Hand-over after the visit to the data-centre fitter

They enclose hot and cold aisles so that supply and return air don't mix. They already have the beams and doors, and need an aisle containment roof panel kit: for each rack width, one see-through roof panel across the aisle and two filler panels that close the gap between each beam and the rack under it. They'd take 1,500 kits a year.

**What it must fit**
- Racks stand at a 600 mm pitch, with a panel in every bay.
- Each beam has a flat top 40 mm wide. Along its centreline are holes for M6 thread-forming screws, 50 mm apart. The two hole lines are 1,221 mm apart. Where the hole pattern starts differs from site to site.
- Panels must stay on the beam tops and rise no more than 30 mm above them, because of cable trays.
- The beams are painted steel, 1.2 to 1.5 mm thick. Their rack-side faces are flat for the lowest 60 mm.
- The gap from beam to rack roof is 40 to 50 mm, and roofs step by up to 1.5 mm within a bay.

**What it must do**
- Hold 30 Pa either way, with no joint open more than 1 mm.
- Work at 15 to 45 °C, indoors. Nobody walks on it.
- Leave at least 60% of the roof panel's plan clear for light.
- Sag no more than 5 mm anywhere, under its own weight and the pressure.
- Weigh no more than 10 kg per kit.
- Fillers go in and out from the aisle without tools, with racks running. They stay where they are set, come free at 40 N per hand or less, and survive a 60 N shove by hand.
- One roof panel must lift out without disturbing its neighbours.
- The roof's metalwork must be bonded to the beams at 0.1 ohm or less. Fillers only need a place for an earth lead.

Factory cost should stay under €120 a kit.

The designer's answer:

**What the bay asks for**

The loads are small. On a panel of about 1.25 by 0.6 m, 30 Pa makes 22 N, less than the panel will weigh, so air can't lift it. The fixing screws carry no weight; they stop it sliding or being knocked up. What settles the design is span, mass, heat growth, and a gap under the beam that varies by 10 mm.

**The roof as one folded sheet**

I make the frame from one steel sheet, flat face down on the beams, with a window cut in it. A welded tube frame would waste less steel, but has four corners to weld and dress, and still needs flat ends for the screws. The window's offcut is big enough for all the glazing strips.

The sheet is 1.5 mm DC01, 1,247 mm long, which leaves 7 mm of beam top beyond each end. It is 599.5 mm wide. The 0.5 mm under the pitch takes the powder coat, 0.14 mm for both sides, and the scatter of the bends.

Flat, the 46.75 mm strips beside the window could not carry themselves. I fold each long edge up 25 mm and turn a 10 mm lip inward. Each side then has a second moment of about 9,500 mm⁴. The finished panel weighs about 8.2 kg, so with pressure the load is 103 N, and the sag is 5 × 103 × 1,221³ / (384 × 205,000 × 19,000) = 0.6 mm. A plain wall with no lip would sag about 1 mm, which also passes, but the lip gives two people a folded edge to carry by. Sheet of 2 mm would add 2 kg across the kit and break the mass limit.

Neighbouring panels meet wall to wall. An overlapping seam would seal better, but then a panel couldn't lift out alone.

Each end has nine slots, five of 64 mm and four of 38 mm, all 8 mm wide with 12 mm webs. A 6 mm screw loses an 18 mm band at each web. With holes every 50 mm, at most two in a row can be hidden, so each end always offers more than the two I need. The beam covers the empty slots. Toothed washers, 18 mm across, cut the coat, and the screws form bare threads in the beam, which bonds the frame.

**Holding a pane that grows**

Glass 4 mm thick would weigh 5.7 kg and take the kit to 12 kg. Acrylic is cheaper and stiffer than polycarbonate, but has no fire rating, and would burn and drip over people's heads. So the pane is of flame-retardant polycarbonate, rated V-0 to UL 94. It weighs 3.4 kg.

Between its supports, 519 mm apart, a 5 mm pane sags 0.0101 × 89 Pa × 519⁴ / 27,200 N·mm = 2.4 mm under weight and pressure. At 4 mm thick it would sag 4 mm, and the frame's 0.6 mm would leave only 0.4 mm for twist and creep. At 6 mm the kit would weigh 10.4 kg.

Over 30 K the 1,064 mm pane grows 1,064 × 70×10⁻⁶ × 30 = 2.2 mm. Screws through it would need oversize holes, and cracks start at holes. So the pane is a plain rectangle, lapping the 1,038 × 506 mm window by 13 mm and clamped between foam tape and steel strips.

Fourteen M4 studs are welded to the frame, 20 mm outside the window. They leave the aisle face without holes or heads, only a faint sink 0.15 mm deep at each. An 8 mm sleeve over each stud does two jobs. Its side stands 3 mm clear of the pane's edge, which locates the pane and leaves room to grow. Its top stops the retainer, so the 4 mm tape is squeezed to 3 mm however hard the nut is turned.

The tape pushes up well inboard of the studs and would tip a flat strip. Each retainer therefore has its outer edge folded down as a heel that stands on the frame. Serrated nuts cut the coat and bond the retainers to the studs. The stud tips end 17.5 mm above the aisle face, below the 25 mm walls.

**Closing a gap that changes**

A filler screwed through upright slots would suit 40 to 50 mm, but needs a driver. Magnets need none, and can be set at any height. Two countersunk pot magnets, 25 mm across and 4 mm high, sit near the filler's upper edge, which goes up behind the beam.

On a flat sheet they would hold it 4 mm off the beam and leave a slit along the whole bay. So each sits in a recess embossed 4 mm deep, flush with the sheet, and the sheet itself closes the joint.

The lower edge is flanged away from the aisle and carries a sponge trim with a 14 mm bulb that presses on the rack. Unsqueezed, the filler reaches 100.6 mm from upper edge to bulb. With the bulb flattened 3.5 to 5 mm over a stepped roof, the sheet laps the beam by 47 to 56 mm over the range of gaps. The recess mouths end 44 mm down, so they stay covered.

The magnets sit 24 mm from the upper edge and the handles 72 mm. Pushing a handle away from the beam levers a 90 N magnet off with 90 × 24 / 72 = 30 N. On thin painted steel I expect 60 to 75 N of pull. Two magnets at 60 N and a friction of 0.2 then hold 24 N against sliding. The filler weighs just under 8 N, and I estimate the bulb's push at 15 N at most, in the opposite direction.

Each handle is a flat strap of nylon webbing, 15 mm wide and 2 mm thick, screwed to the sheet at one end. The other 90 mm hang free and take a whole hand. A rod handle 30 mm high would take one finger, and make the filler 46.5 mm deep, too deep to pass flat under the beam in gaps below 47 mm.

**Making and assembling 1,500 a year**

That volume doesn't carry press dies for large sheets, so the frame and retainers are laser-cut, folded on a press brake and powder coated. The fillers are punched on a turret, which can also strike the recesses. Only the embossing tool and the gasket's extrusion die are special. The pane is sawn, the tape and the seam foam are cut to length, and the handles are cut from webbing with a hot knife, which seals their ends. Magnets, studs, sleeves, screws, nuts and washers are stock items.

The studs go onto the bare frame, their threads are capped, and the frame is coated. Then come the long tapes, short tapes, sleeves, pane, retainers and nuts. Each filler takes its magnets, with screws and serrated nuts, then its handles, held by screws and nuts too, and last its gasket, glued and pushed on. Four M6 screws and washers and two pieces of seam foam go in a bag. I draw the kit laid out flat, as it is unpacked.

**Check against the brief**

- Pitch and beams: met. 599.5 mm in 600, 1,247 mm long on tops that span 1,261, slot rows 1,221 mm apart.
- Height: met, 25 mm.
- Light: met, 70% of the plan.
- Mass: not shown. It is about 9.8 kg of the 10 with 0.1 kg of powder coat, at the sheets' nominal thickness, but sheets 2% thicker use up the rest, and tolerances are wider than that. The orders have to cap the thickness, or the frame has to lose weight.
- Sag: to be tested. Bending gives 2.4 + 0.6 = 3 mm when new, pane and frame together, but the side channels also twist a little toward the window, and polycarbonate creeps under its own weight. Both have to fit in the 2 mm left, and be worked out for 45 °C before release.
- Joints at 30 Pa: to be tested, for how flat the sheets lie. The seam itself is 0.5 mm, but where two panels' rounded lower edges meet on a beam, they would leave a notch 6.5 mm wide and 3 mm high, about 5 mm² in area. A piece of soft foam, 4 mm wide and 3 mm high, is stuck to the beam at each seam end and fills it. At the foam's edges the bends are only 3 - √(3² - 1.25²) = 0.3 mm off the beam.
- Temperature: met. 2.2 mm of growth in 6 mm of total play, the rest being for damp and sawing.
- Gap and roof steps: met at both ends of the range.
- Release: to be tested. The magnets need 30 N per handle at most, but the bulb's drag on the rack adds to that.
- Staying put: to be tested on a real beam, since it rests on friction.
- 60 N shove: not shown. The straps lie flat, so a shove along the sheet has no lever on it, though it can slide the filler. One away from the beam beats the magnets' 30 N and knocks the filler off. The fitter has yet to say whether that counts as surviving; if not, it needs a catch that a hand can free. Through a rod handle 30 mm high, the sheet would see about 60 × 27 / (36 × 1.5² / 6) = 120 MPa, against a yield of at least 140.
- Fitting fillers from the aisle without tools: to be tested. Over gasket, strap and screw heads a filler is 16.5 + 2 + 3.1 = 21.6 mm deep, so it passes flat under the beam with 18 mm to spare in a 40 mm gap, drawn out by its straps. Setting it still means turning it upright behind the beam with a hand in that gap.
- Lifting one roof panel out: met in the open, after four screws, as the walls only butt. Not shown under cable trays: the panel must rise 25 mm to clear its neighbours, and the screws need room for a driver. I have to ask where the trays run.
- Bonding: to be tested. Each filler's magnet screws have 6 mm of free thread for a lead.
- Cost: not costed, so the €120 is open until the parts are quoted. Stock hardware and the absence of press dies serve it; a dearer pane doesn't.

One more weak spot has to be mended. The retainers stop short of the pane's corners, which leaves the corners unclamped. The long ones must grow from 960 to 1,064 mm; they pass the short ones without mitres, but add 0.09 kg, about half of what is left under the mass limit.

design.py (build123d, millimetres) builds the pieces and their assembly, and ends with product, the parts list, where each made piece names the folder of its shop programs. Its other words: joins: how the copies of a body hold; order: each copy with the way it comes from, and how far; beside: lies by the product; part_of: the larger machine; carries: the load of its use; yearly: how many are made in a year; spec: the ratings, loads, sizes and flows of such a product; tools: tool points with their payload.

FILE: design.py
"""Aisle containment roof kit: a glazed roof panel and two magnetic filler panels."""
from math import atan, cos, degrees

from build123d import *


# Sheet steel; every bend has an inside radius of one thickness
SHEET = 1.5  # frame, retainers and fillers
CORNER_R = 2  # cut corners that hands meet

RACK_PITCH = 600
BAY_PLAY = 0.5  # room for the coat and the bends' scatter

# Frame: bridges the beams; its slots let it slide up to its neighbour, which shuts the seam
ROOF_L, ROOF_W = 1247, RACK_PITCH - BAY_PLAY
ROOF_H = 25
LIP = 10
WINDOW_L, WINDOW_W, WINDOW_R = 1038, 506, 25
SLOT_W = 8  # for the M6 fixing screws
SLOT_LONG, SLOT_SHORT, SLOT_WEB = 64, 38, 12
LONG_SLOTS = 5
SLOT_INSET = 13
WELD_MARK_D, WELD_MARK_H = 6, 0.15  # the sink that each stud's weld leaves in the face
SEAM_FOAM_L, SEAM_FOAM_W, SEAM_FOAM_H = 30, 4, 3  # fills the notch that two frames' bends leave on a beam

# Glazing
PANE_LAP = 13  # leaves 3 to the spacers at each edge, for heat and damp
PANE_T = 5
TAPE_W, TAPE_T = 10, 4  # soft closed-cell foam, drawn unsqueezed
TAPE_BUTT = 0.5  # each end of a short tape presses into a long one
STUD_OFFSET = 20  # outside the window's edge
SIDE_STUDS, SIDE_PITCH = 4, 290
END_STUDS, END_PITCH = 3, 212
RETAINER_LONG, RETAINER_SHORT, RETAINER_W = 960, 500, 30
RETAINER_HOLE = 5
SPACER_D, SPACER_BORE, SPACER_H = 8, 6.2, 8  # clears the stud's flange, and stops the nut with the tape squeezed to 3

# Filler: stands over the rack with its bulb down, and laps the beam with its magnet edge
FILLER_L, FILLER_W = ROOF_W, 84
FLANGE_H = 14.5
FILLER_GAP = 66  # from the roof's end to the flange, as the kit is laid out
MAGNET_SPAN, MAGNET_INSET = 524, 24
RECESS_D, RECESS_R = 38, 2.5  # embossed, with walls at 45 degrees
MAGNET_D = 25
MAGNET_H = 4
RECESS_H = MAGNET_H  # the magnets lie flush and draw the sheet flat onto the beam, which shuts that joint
HEAD_SINK = 0.5  # screw head under the magnet's face
HANDLE_SPAN, HANDLE_INSET = 420, 72
HANDLE_L, HANDLE_W, HANDLE_T = 130, 15, 2  # flat, so that the filler passes under the beam
HANDLE_PITCH, HANDLE_END = 30, 10  # its two screws, and the strap beyond the first

# Gasket: an edge trim with a side bulb, all of closed-cell EPDM sponge
GASKET_L = RACK_PITCH  # meets the next filler's
BULB_D = 14
BULB_WALL = 1.2  # the bulb gives 4 under 15 N at most, half of which is the filler's weight
TRIM_W, TRIM_WALL, TRIM_R = 7.5, 2, 0.8
TRIM_DEPTH, TRIM_BACK = 10, 2
NECK_W = 7  # where the bulb joins the trim
GRIP_LIP, GRIP_PITCH, GRIP_BITE = 1.5, 4, 0.5  # lips that pinch the flange; the grooves between them hold the adhesive

# Fasteners, to their standards
M4, M4_CLEAR = 4, 4.5
M6, M6_CLEAR = 6, 6.4
STUD_L, STUD_FLANGE_D, STUD_FLANGE_H = 16, 5.5, 1
FLANGE_NUT_AF, FLANGE_NUT_H, FLANGE_NUT_D, FLANGE_NUT_RIM = 7, 4.6, 10, 0.8
HANDLE_SCREW_HEAD, HANDLE_SCREW_L = 3.1, 10
FIXING_SCREW_HEAD, FIXING_SCREW_L = 4.6, 12
CSK_D, CSK_L = 8.4, 16
WASHER_D, WASHER_T = 18, 1.4  # laps each side of a slot by 3.8 at least
WASHER_TEETH, TOOTH_D, TOOTH_H = 12, 1.5, 0.5
FIXINGS_PITCH = 25  # the kit's four fixing screws and washers and its seam foam go in on site; as it is laid out they lie under the fillers

PANE_L, PANE_W = WINDOW_L + 2 * PANE_LAP, WINDOW_W + 2 * PANE_LAP
TAPE_LONG, TAPE_SHORT = WINDOW_L + PANE_LAP + TAPE_W, WINDOW_W + PANE_LAP - TAPE_W + 2 * TAPE_BUTT
HEEL_H = SHEET + SPACER_H
RECESS_FLOOR = RECESS_D - 2 * RECESS_H
SLOT_PITCH = SLOT_LONG + SLOT_SHORT + 2 * SLOT_WEB
UP = (Align.CENTER, Align.CENTER, Align.MIN)
DOWN = (Align.CENTER, Align.CENTER, Align.MAX)


def row(count, pitch):
    return [(i - (count - 1) / 2) * pitch for i in range(count)]


SLOTS = [(x, y, length) for x in row(2, ROOF_L - 2 * SLOT_INSET)
         for count, length in ((LONG_SLOTS, SLOT_LONG), (LONG_SLOTS - 1, SLOT_SHORT)) for y in row(count, SLOT_PITCH)]
STUDS = [(x, y) for y in row(2, WINDOW_W + 2 * STUD_OFFSET) for x in row(SIDE_STUDS, SIDE_PITCH)]
STUDS += [(x, y) for x in row(2, WINDOW_L + 2 * STUD_OFFSET) for y in row(END_STUDS, END_PITCH)]
MAGNETS = [(MAGNET_INSET, y) for y in row(2, MAGNET_SPAN)]
HANDLES = [(HANDLE_INSET, y) for y in row(2, HANDLE_SPAN)]
HANDLE_HOLES = [(x, y + hole) for x, y in HANDLES for hole in row(2, HANDLE_PITCH)]


def folded_section(outside, thickness):
    """Section of a folded sheet, from the corners of its outer face, taken anticlockwise."""
    with BuildSketch() as section:
        with BuildLine():
            FilletPolyline(outside, radius=2 * thickness)
            offset(amount=thickness, side=Side.LEFT)
        make_face()
    return section.sketch


def make_frame():
    """Aisle face on z = 0, flanges toward +z."""
    side = ROOF_W / 2
    outside = [(LIP - side, ROOF_H), (-side, ROOF_H), (-side, 0), (side, 0), (side, ROOF_H), (side - LIP, ROOF_H)]
    with BuildPart() as frame:
        with BuildSketch(Plane.YZ):
            add(folded_section(outside, SHEET))
        extrude(amount=ROOF_L / 2, both=True)
        fillet(frame.edges().filter_by(Axis.Z).group_by(Axis.Z)[-1], CORNER_R)
        with BuildSketch():
            RectangleRounded(WINDOW_L, WINDOW_W, WINDOW_R)
            for x, y, length in SLOTS:
                with Locations((x, y)):
                    SlotOverall(length, SLOT_W, rotation=90)
        extrude(amount=SHEET, mode=Mode.SUBTRACT)
        with Locations(STUDS):
            Cone(WELD_MARK_D / 2, WELD_MARK_D / 4, WELD_MARK_H, align=UP, mode=Mode.SUBTRACT)
    return frame.part


def retainer(length, studs, pitch):
    """Clamp strip with its toe along x, on the pane."""
    with BuildPart() as strip:
        with BuildSketch(Plane.YZ):  # the heel, folded to +z, stands on the frame and bears the tape's leverage
            add(folded_section([(0, 0), (RETAINER_W, 0), (RETAINER_W, HEEL_H)], SHEET))
        extrude(amount=length / 2, both=True)
        fillet(strip.edges().filter_by(Axis.Z).group_by(Axis.Y)[0] + strip.edges().filter_by(Axis.Y).group_by(Axis.Z)[-1], CORNER_R)
        with Locations([(x, STUD_OFFSET) for x in row(studs, pitch)]):
            Hole(RETAINER_HOLE / 2)
    return strip.part


def make_long_retainer():
    return retainer(RETAINER_LONG, SIDE_STUDS, SIDE_PITCH)


def make_short_retainer():
    return retainer(RETAINER_SHORT, END_STUDS, END_PITCH)


def make_pane():
    with BuildPart() as pane:
        Box(PANE_L, PANE_W, PANE_T, align=DOWN)
    return pane.part


def tape(length):
    with BuildPart() as strip:
        Box(length, TAPE_W, TAPE_T, align=UP)
    return strip.part


def make_long_tape():
    return tape(TAPE_LONG)


def make_short_tape():
    return tape(TAPE_SHORT)


def make_seam_foam():
    """Sticks to the beam, along the end of a seam."""
    with BuildPart() as foam:
        Box(SEAM_FOAM_L, SEAM_FOAM_W, SEAM_FOAM_H, align=UP)
    return foam.part


def make_filler():
    """Handle face on z = 0, magnet edge on x = 0, flange and recesses toward +z."""
    with BuildPart() as filler:
        with BuildSketch(Plane.XZ):
            add(folded_section([(0, 0), (FILLER_W, 0), (FILLER_W, FLANGE_H)], SHEET))
        extrude(amount=FILLER_L / 2, both=True)
        fillet(filler.edges().filter_by(Axis.Z).group_by(Axis.X)[0] + filler.edges().filter_by(Axis.X).group_by(Axis.Z)[-1], CORNER_R)
        with Locations([(x, y, SHEET) for x, y in MAGNETS]):
            Cone(RECESS_D / 2, RECESS_FLOOR / 2, RECESS_H, align=UP)
        with Locations(MAGNETS):
            Cone(RECESS_D / 2, RECESS_FLOOR / 2, RECESS_H, align=UP, mode=Mode.SUBTRACT)
        rims = filler.faces().filter_by(GeomType.CONE).edges().filter_by(GeomType.CIRCLE).group_by(Axis.Z)
        fillet(rims[0] + rims[-1], RECESS_R)  # the tool rounds the hollow corners too, by half a thickness
        with Locations(MAGNETS + HANDLE_HOLES):
            Hole(M4_CLEAR / 2)
    return filler.part


def make_handle():
    """Webbing strap, flat on z = 0: two screws hold one end, and its free tail runs toward +y."""
    with BuildPart() as handle:
        with Locations((0, -HANDLE_PITCH / 2 - HANDLE_END)):
            Box(HANDLE_W, HANDLE_L, HANDLE_T, align=(Align.CENTER, Align.MIN, Align.MIN))
        with Locations([(0, y) for y in row(2, HANDLE_PITCH)]):
            Hole(M4_CLEAR / 2)
    return handle.part


def make_gasket():
    """Runs along y; the flange's edge seats on the origin, and the bulb on +x seals on the rack."""
    throat = TRIM_W - 2 * TRIM_WALL
    bulb = ((TRIM_W + BULB_D) / 2 - BULB_WALL / 3, TRIM_BACK - BULB_D / 2)
    with BuildPart() as gasket:
        with BuildSketch(Plane.XZ):
            with Locations((0, TRIM_BACK)):
                RectangleRounded(TRIM_W, TRIM_DEPTH + TRIM_BACK, TRIM_R, align=(Align.CENTER, Align.MAX))
            with Locations(bulb):
                Circle(BULB_D / 2)
                Rectangle(bulb[0], NECK_W, align=(Align.MAX, Align.CENTER))
                Circle(BULB_D / 2 - BULB_WALL, mode=Mode.SUBTRACT)
            Rectangle(throat, TRIM_DEPTH, align=(Align.CENTER, Align.MAX), mode=Mode.SUBTRACT)
            with Locations((0, -TRIM_DEPTH / 2)), GridLocations(throat, GRIP_PITCH, 2, 2):
                RectangleRounded(throat - SHEET + 2 * GRIP_BITE, GRIP_LIP, GRIP_LIP / 5)
        extrude(amount=GASKET_L / 2, both=True)
    return gasket.part


def make_magnet():
    """Countersunk pot magnet: the cup's back on z = 0, the working face on top."""
    with BuildPart() as magnet:
        Cylinder(MAGNET_D / 2, MAGNET_H, align=UP)
        with Locations((0, 0, MAGNET_H)):
            CounterSinkHole(M4_CLEAR / 2, CSK_D / 2 + HEAD_SINK, counter_sink_angle=90)
    return magnet.part


def make_stud():
    """Weld stud, ISO 13918 PT: its flange on z = 0."""
    with BuildPart() as stud:
        Cylinder(STUD_FLANGE_D / 2, STUD_FLANGE_H, align=UP)
        chamfer(stud.edges().sort_by(Axis.Z)[-1], STUD_FLANGE_H / 4)
        Cylinder(M4 / 2, STUD_L, align=UP)
        chamfer(stud.edges().sort_by(Axis.Z)[-1], 0.45)
    return stud.part


def make_spacer():
    with BuildPart() as spacer:
        Cylinder(SPACER_D / 2, SPACER_H, align=UP)
        Hole(SPACER_BORE / 2)
    return spacer.part


def make_flange_nut():
    with BuildPart() as nut:
        with BuildSketch():
            RegularPolygon(FLANGE_NUT_AF / 2, 6, major_radius=False)
        extrude(amount=FLANGE_NUT_H)
        Cylinder(FLANGE_NUT_D / 2, FLANGE_NUT_RIM, align=UP)  # toothed underneath
        Hole(M4 / 2)
    return nut.part


def cross_recess(thread):
    with BuildPart() as cross:
        with BuildSketch():
            Rectangle(1.1 * thread, thread / 4)
            Rectangle(thread / 4, 1.1 * thread)
        extrude(amount=-thread / 2)
        Cone(0.2 * thread, 0.55 * thread, thread / 2, align=DOWN, mode=Mode.INTERSECT)
    return cross.part


def make_magnet_screw():
    """Its free end is the filler's earth stud, where a site asks for a lead."""
    with BuildPart() as screw:
        Cylinder(M4 / 2, CSK_L, align=DOWN)
        chamfer(screw.edges().sort_by(Axis.Z)[0], 0.45)
        Cone(M4 / 2, CSK_D / 2, (CSK_D - M4) / 2, align=DOWN)
        add(cross_recess(M4), mode=Mode.SUBTRACT)
    return screw.part


def pan_screw(thread, head, length):
    """The head is twice the thread across."""
    with BuildPart() as screw:
        Cylinder(thread, head, align=UP)
        fillet(screw.edges().sort_by(Axis.Z)[-1], head / 2)
        Cylinder(thread / 2, length, align=DOWN)
        chamfer(screw.edges().sort_by(Axis.Z)[0], 0.45)
        with Locations((0, 0, head)):
            add(cross_recess(thread), mode=Mode.SUBTRACT)
    return screw.part


def make_handle_screw():
    return pan_screw(M4, HANDLE_SCREW_HEAD, HANDLE_SCREW_L)


def make_fixing_screw():
    """Goes through a slot and forms its own, bare thread in the beam."""
    return pan_screw(M6, FIXING_SCREW_HEAD, FIXING_SCREW_L)


def make_toothed_washer():
    """Its teeth cut through the coat on both sides of a slot, and earth the frame to the beam by the fixing screw."""
    with BuildPart() as washer:
        Cylinder(WASHER_D / 2, WASHER_T, align=UP)
        Hole(M6_CLEAR / 2)
        with Locations((0, 0, WASHER_T)), PolarLocations(WASHER_D / 2 - TOOTH_D, WASHER_TEETH):
            Cone(TOOTH_D / 2, TOOTH_D / 10, TOOTH_H, align=UP)
    return washer.part


if __name__ == "__main__":
    OVER = Rot(180, 0, 0)
    roof = Pos(0, 0, ROOF_H) * OVER
    sides = [roof * Rot(0, 0, a) * Pos(0, WINDOW_W / 2) for a in (0, 180)]
    ends = [roof * Rot(0, 0, a) * Pos(0, WINDOW_L / 2) for a in (90, 270)]
    on_frame = Pos(0, PANE_LAP / 2, SHEET)
    retainer_top = 2 * SHEET + SPACER_H
    on_pane = Pos(0, 0, retainer_top) * Rot(0, 180, 0)
    fillers = [Rot(0, 0, a) * Pos(-ROOF_L / 2 - FILLER_GAP - FILLER_W, 0, FLANGE_H + TRIM_BACK) * OVER for a in (0, 180)]
    recesses = [f * Pos(x, y, RECESS_H) for f in fillers for x, y in MAGNETS]
    nuts = [roof * Pos(x, y, retainer_top) for x, y in STUDS] + [r * Pos(0, 0, SHEET) for r in recesses]
    nuts += [f * Pos(x, y, SHEET) for f in fillers for x, y in HANDLE_HOLES]
    on_floor = [Pos(x, y) for x in row(2, ROOF_L + 2 * FILLER_GAP + FILLER_W) for y in row(2, FIXINGS_PITCH)]
    lean = atan(M6 / 2 / FIXING_SCREW_L)  # a screw lies on its rim and its tip
    lying = Pos(0, 2 * FIXINGS_PITCH, M6 * cos(lean)) * Rot(0, 90 - degrees(lean), 0)

    assembly = Compound(children=[
        roof * make_frame(),  # Frame-1
        *[roof * Pos(x, y, SHEET) * make_stud() for x, y in STUDS],  # Stud
        *[edge * on_frame * make_long_tape() for edge in sides],  # Long glazing tape
        *[edge * on_frame * make_short_tape() for edge in ends],  # Short glazing tape
        *[roof * Pos(x, y, SHEET) * make_spacer() for x, y in STUDS],  # Spacer
        roof * Pos(0, 0, SHEET + SPACER_H) * make_pane(),  # Pane-1
        *[edge * on_pane * make_long_retainer() for edge in sides],  # Long retainer
        *[edge * on_pane * make_short_retainer() for edge in ends],  # Short retainer
        *[place * make_flange_nut() for place in nuts],  # Flange nut
        *[f * make_filler() for f in fillers],  # Filler
        *[r * OVER * make_magnet() for r in recesses],  # Pot magnet
        *[r * OVER * Pos(0, 0, MAGNET_H - HEAD_SINK) * make_magnet_screw() for r in recesses],  # Magnet screw
        *[f * Pos(x, y) * OVER * Rot(0, 0, a) * make_handle() for f in fillers for (x, y), a in zip(HANDLES, (180, 0))],  # Handle
        *[f * Pos(x, y, -HANDLE_T) * OVER * make_handle_screw() for f in fillers for x, y in HANDLE_HOLES],  # Handle screw
        *[f * Pos(FILLER_W - SHEET / 2, 0, FLANGE_H) * make_gasket() for f in fillers],  # Gasket
        *[place * lying * make_fixing_screw() for place in on_floor],  # Fixing screw
        *[place * make_toothed_washer() for place in on_floor],  # Toothed washer
        *[place * Pos(0, -2 * FIXINGS_PITCH) * make_seam_foam() for place in on_floor[::2]],  # Seam foam
    ])


def copies(piece, count):
    return [f"{piece}-{i + 1}" for i in range(count)]


ABOVE, BELOW = [0, 0, 1], [0, 0, -1]
PAINT = "#333336 paint"
TAPES = copies("Long glazing tape", 2) + copies("Short glazing tape", 2)
NUTS = copies("Flange nut", len(STUDS) + 4 + 8)  # on the studs, the magnet screws and the handle screws
SITE_FIXINGS = copies("Fixing screw", 4) + copies("Toothed washer", 4) + copies("Seam foam", 2)


def threads(male, d, pitch, start, end):
    return [{"male": male, "d": d, "pitch": pitch, "from": [0, 0, start], "to": [0, 0, end]}]


product = {
    "name": "Aisle containment roof panel kit",
    "yearly": 1500,
    "pieces": {
        "Frame": {"folder": "frame", "material": "steel DC01", "finish": PAINT},
        "Long retainer": {"folder": "long_retainer", "material": "steel DC01", "finish": PAINT},
        "Short retainer": {"folder": "short_retainer", "material": "steel DC01", "finish": PAINT},
        "Pane": {"folder": "pane", "material": "flame-retardant polycarbonate", "finish": "clear"},  # UL 94 V-0
        "Long glazing tape": {"folder": "long_tape", "material": "foam", "finish": "black foam"},
        "Short glazing tape": {"folder": "short_tape", "material": "foam", "finish": "black foam"},
        "Filler": {"folder": "filler", "material": "steel DC01", "finish": PAINT},
        "Seam foam": {"folder": "seam_foam", "material": "foam", "finish": "black foam"},  # self-adhesive underneath
        "Handle": {"folder": "handle", "material": "nylon webbing", "finish": "black fabric"},
        "Gasket": {"folder": "gasket", "material": "foam", "finish": "black rubber"},  # skinned EPDM sponge, ASTM D1056 2A1
        "Pot magnet": {"bought": "shallow countersunk pot magnet 25 x 4, hole 4.5 for M4, neodymium in a nickel-plated steel cup, 90 N",
                       "material": "steel", "finish": "nickel", "grams": 14},
        "Stud": {"bought": "weld stud M4 x 16, ISO 13918 PT, steel 4.8, copper plated", "material": "mild steel S235",
                 "finish": "copper plated steel", "grams": 1.4, "threads": threads(True, M4, 0.7, 2, STUD_L)},
        "Spacer": {"bought": "round spacer sleeve 8 long, bore 6.2, outside 8, zinc-plated steel", "material": "steel",
                   "finish": "zinc steel", "grams": 1.3},
        # The nuts' teeth cut the coat: they bond each retainer to the frame, and each filler to its magnet screws
        "Flange nut": {"bought": "serrated flange nut M4, class 8, black zinc plated", "material": "steel, class 8",
                       "finish": "blackened steel", "grams": 1.5, "threads": threads(False, M4, 0.7, 0, FLANGE_NUT_H)},
        "Magnet screw": {"bought": "countersunk screw M4 x 16, DIN 965, cross recess, zinc plated", "material": "steel, class 4.8",
                         "finish": "zinc steel", "grams": 1.5, "threads": threads(True, M4, 0.7, (M4 - CSK_D) / 2, -CSK_L)},
        "Handle screw": {"bought": "ISO7045 M4x10 with thread-locking patch", "finish": "blackened steel"},
        "Fixing screw": {"bought": "thread-forming pan head screw M6 x 12, DIN 7500 C, zinc plated", "material": "steel, case-hardened",
                         "finish": "zinc steel", "grams": 5.5, "threads": threads(True, M6, 1, 0, -FIXING_SCREW_L)},
        "Toothed washer": {"bought": "paint-piercing toothed earthing washer M6, 18 x 1.4, zinc plated", "material": "spring steel",
                           "finish": "zinc steel", "grams": 2.5},
    },
    "joins": [["Frame-1", stud, "weld"] for stud in copies("Stud", len(STUDS))]  # by capacitor discharge
    + [[strip, "Frame-1", "glue"] for strip in TAPES]
    + [[gasket, filler, how] for gasket, filler in zip(copies("Gasket", 2), copies("Filler", 2)) for how in ("clamp", "glue")],
    "order": [
        {"put": ["Frame-1"]},
        {"put": copies("Stud", len(STUDS)), "from": BELOW, "travel": 25},  # welded to the bare frame, which is then coated
        {"put": TAPES[:2], "from": BELOW, "travel": 30},
        {"put": TAPES[2:], "from": BELOW, "travel": 30},
        {"put": copies("Spacer", len(STUDS)), "from": BELOW, "travel": 30},
        {"put": ["Pane-1"], "from": BELOW, "travel": 30},
        {"put": copies("Long retainer", 2) + copies("Short retainer", 2), "from": BELOW, "travel": 30},
        {"put": NUTS[:len(STUDS)], "from": BELOW, "travel": 30},
        {"put": copies("Filler", 2), "from": ABOVE, "travel": 30},
        {"put": copies("Pot magnet", 4), "from": ABOVE, "travel": 20},
        {"put": copies("Magnet screw", 4), "from": ABOVE, "travel": 30},
        {"put": NUTS[len(STUDS):-8], "from": BELOW, "travel": 20},
        {"put": copies("Handle", 4), "from": ABOVE, "travel": 20},
        {"put": copies("Handle screw", 8), "from": ABOVE, "travel": 30},
        {"put": NUTS[-8:], "from": BELOW, "travel": 20},
        {"put": copies("Gasket", 2), "from": BELOW, "travel": 20},
        {"put": SITE_FIXINGS, "from": BELOW, "travel": 20},
    ],
    # The kit is laid out on the floor; in service the frame is screwed to the beams and the fillers cling to them
    "beside": copies("Filler", 2) + SITE_FIXINGS,
    "part_of": "aisle containment system",
    "carries": [{"on": ["Pane-1"], "newtons": 16}],  # 30 Pa between aisle and room
    "spec": {
        "size": [None, RACK_PITCH, None],
        "grams": 9700,
        "loads": [{"on": "Handle-1", "newtons": 60, "way": BELOW},  # a hand's push; a magnet peels off at 30 N or less
                  {"on": "Handle-2", "newtons": 60, "way": [1, 0, 0]}],  # a hand's shove toward the rack; the bulb needs 15 N
        # A filler has no latch: it is pushed off its magnets, away from the beam, then tilted and taken out
        "swap": {"pull": BELOW, "grip": "Handle-1", "tools": False},
    },
}
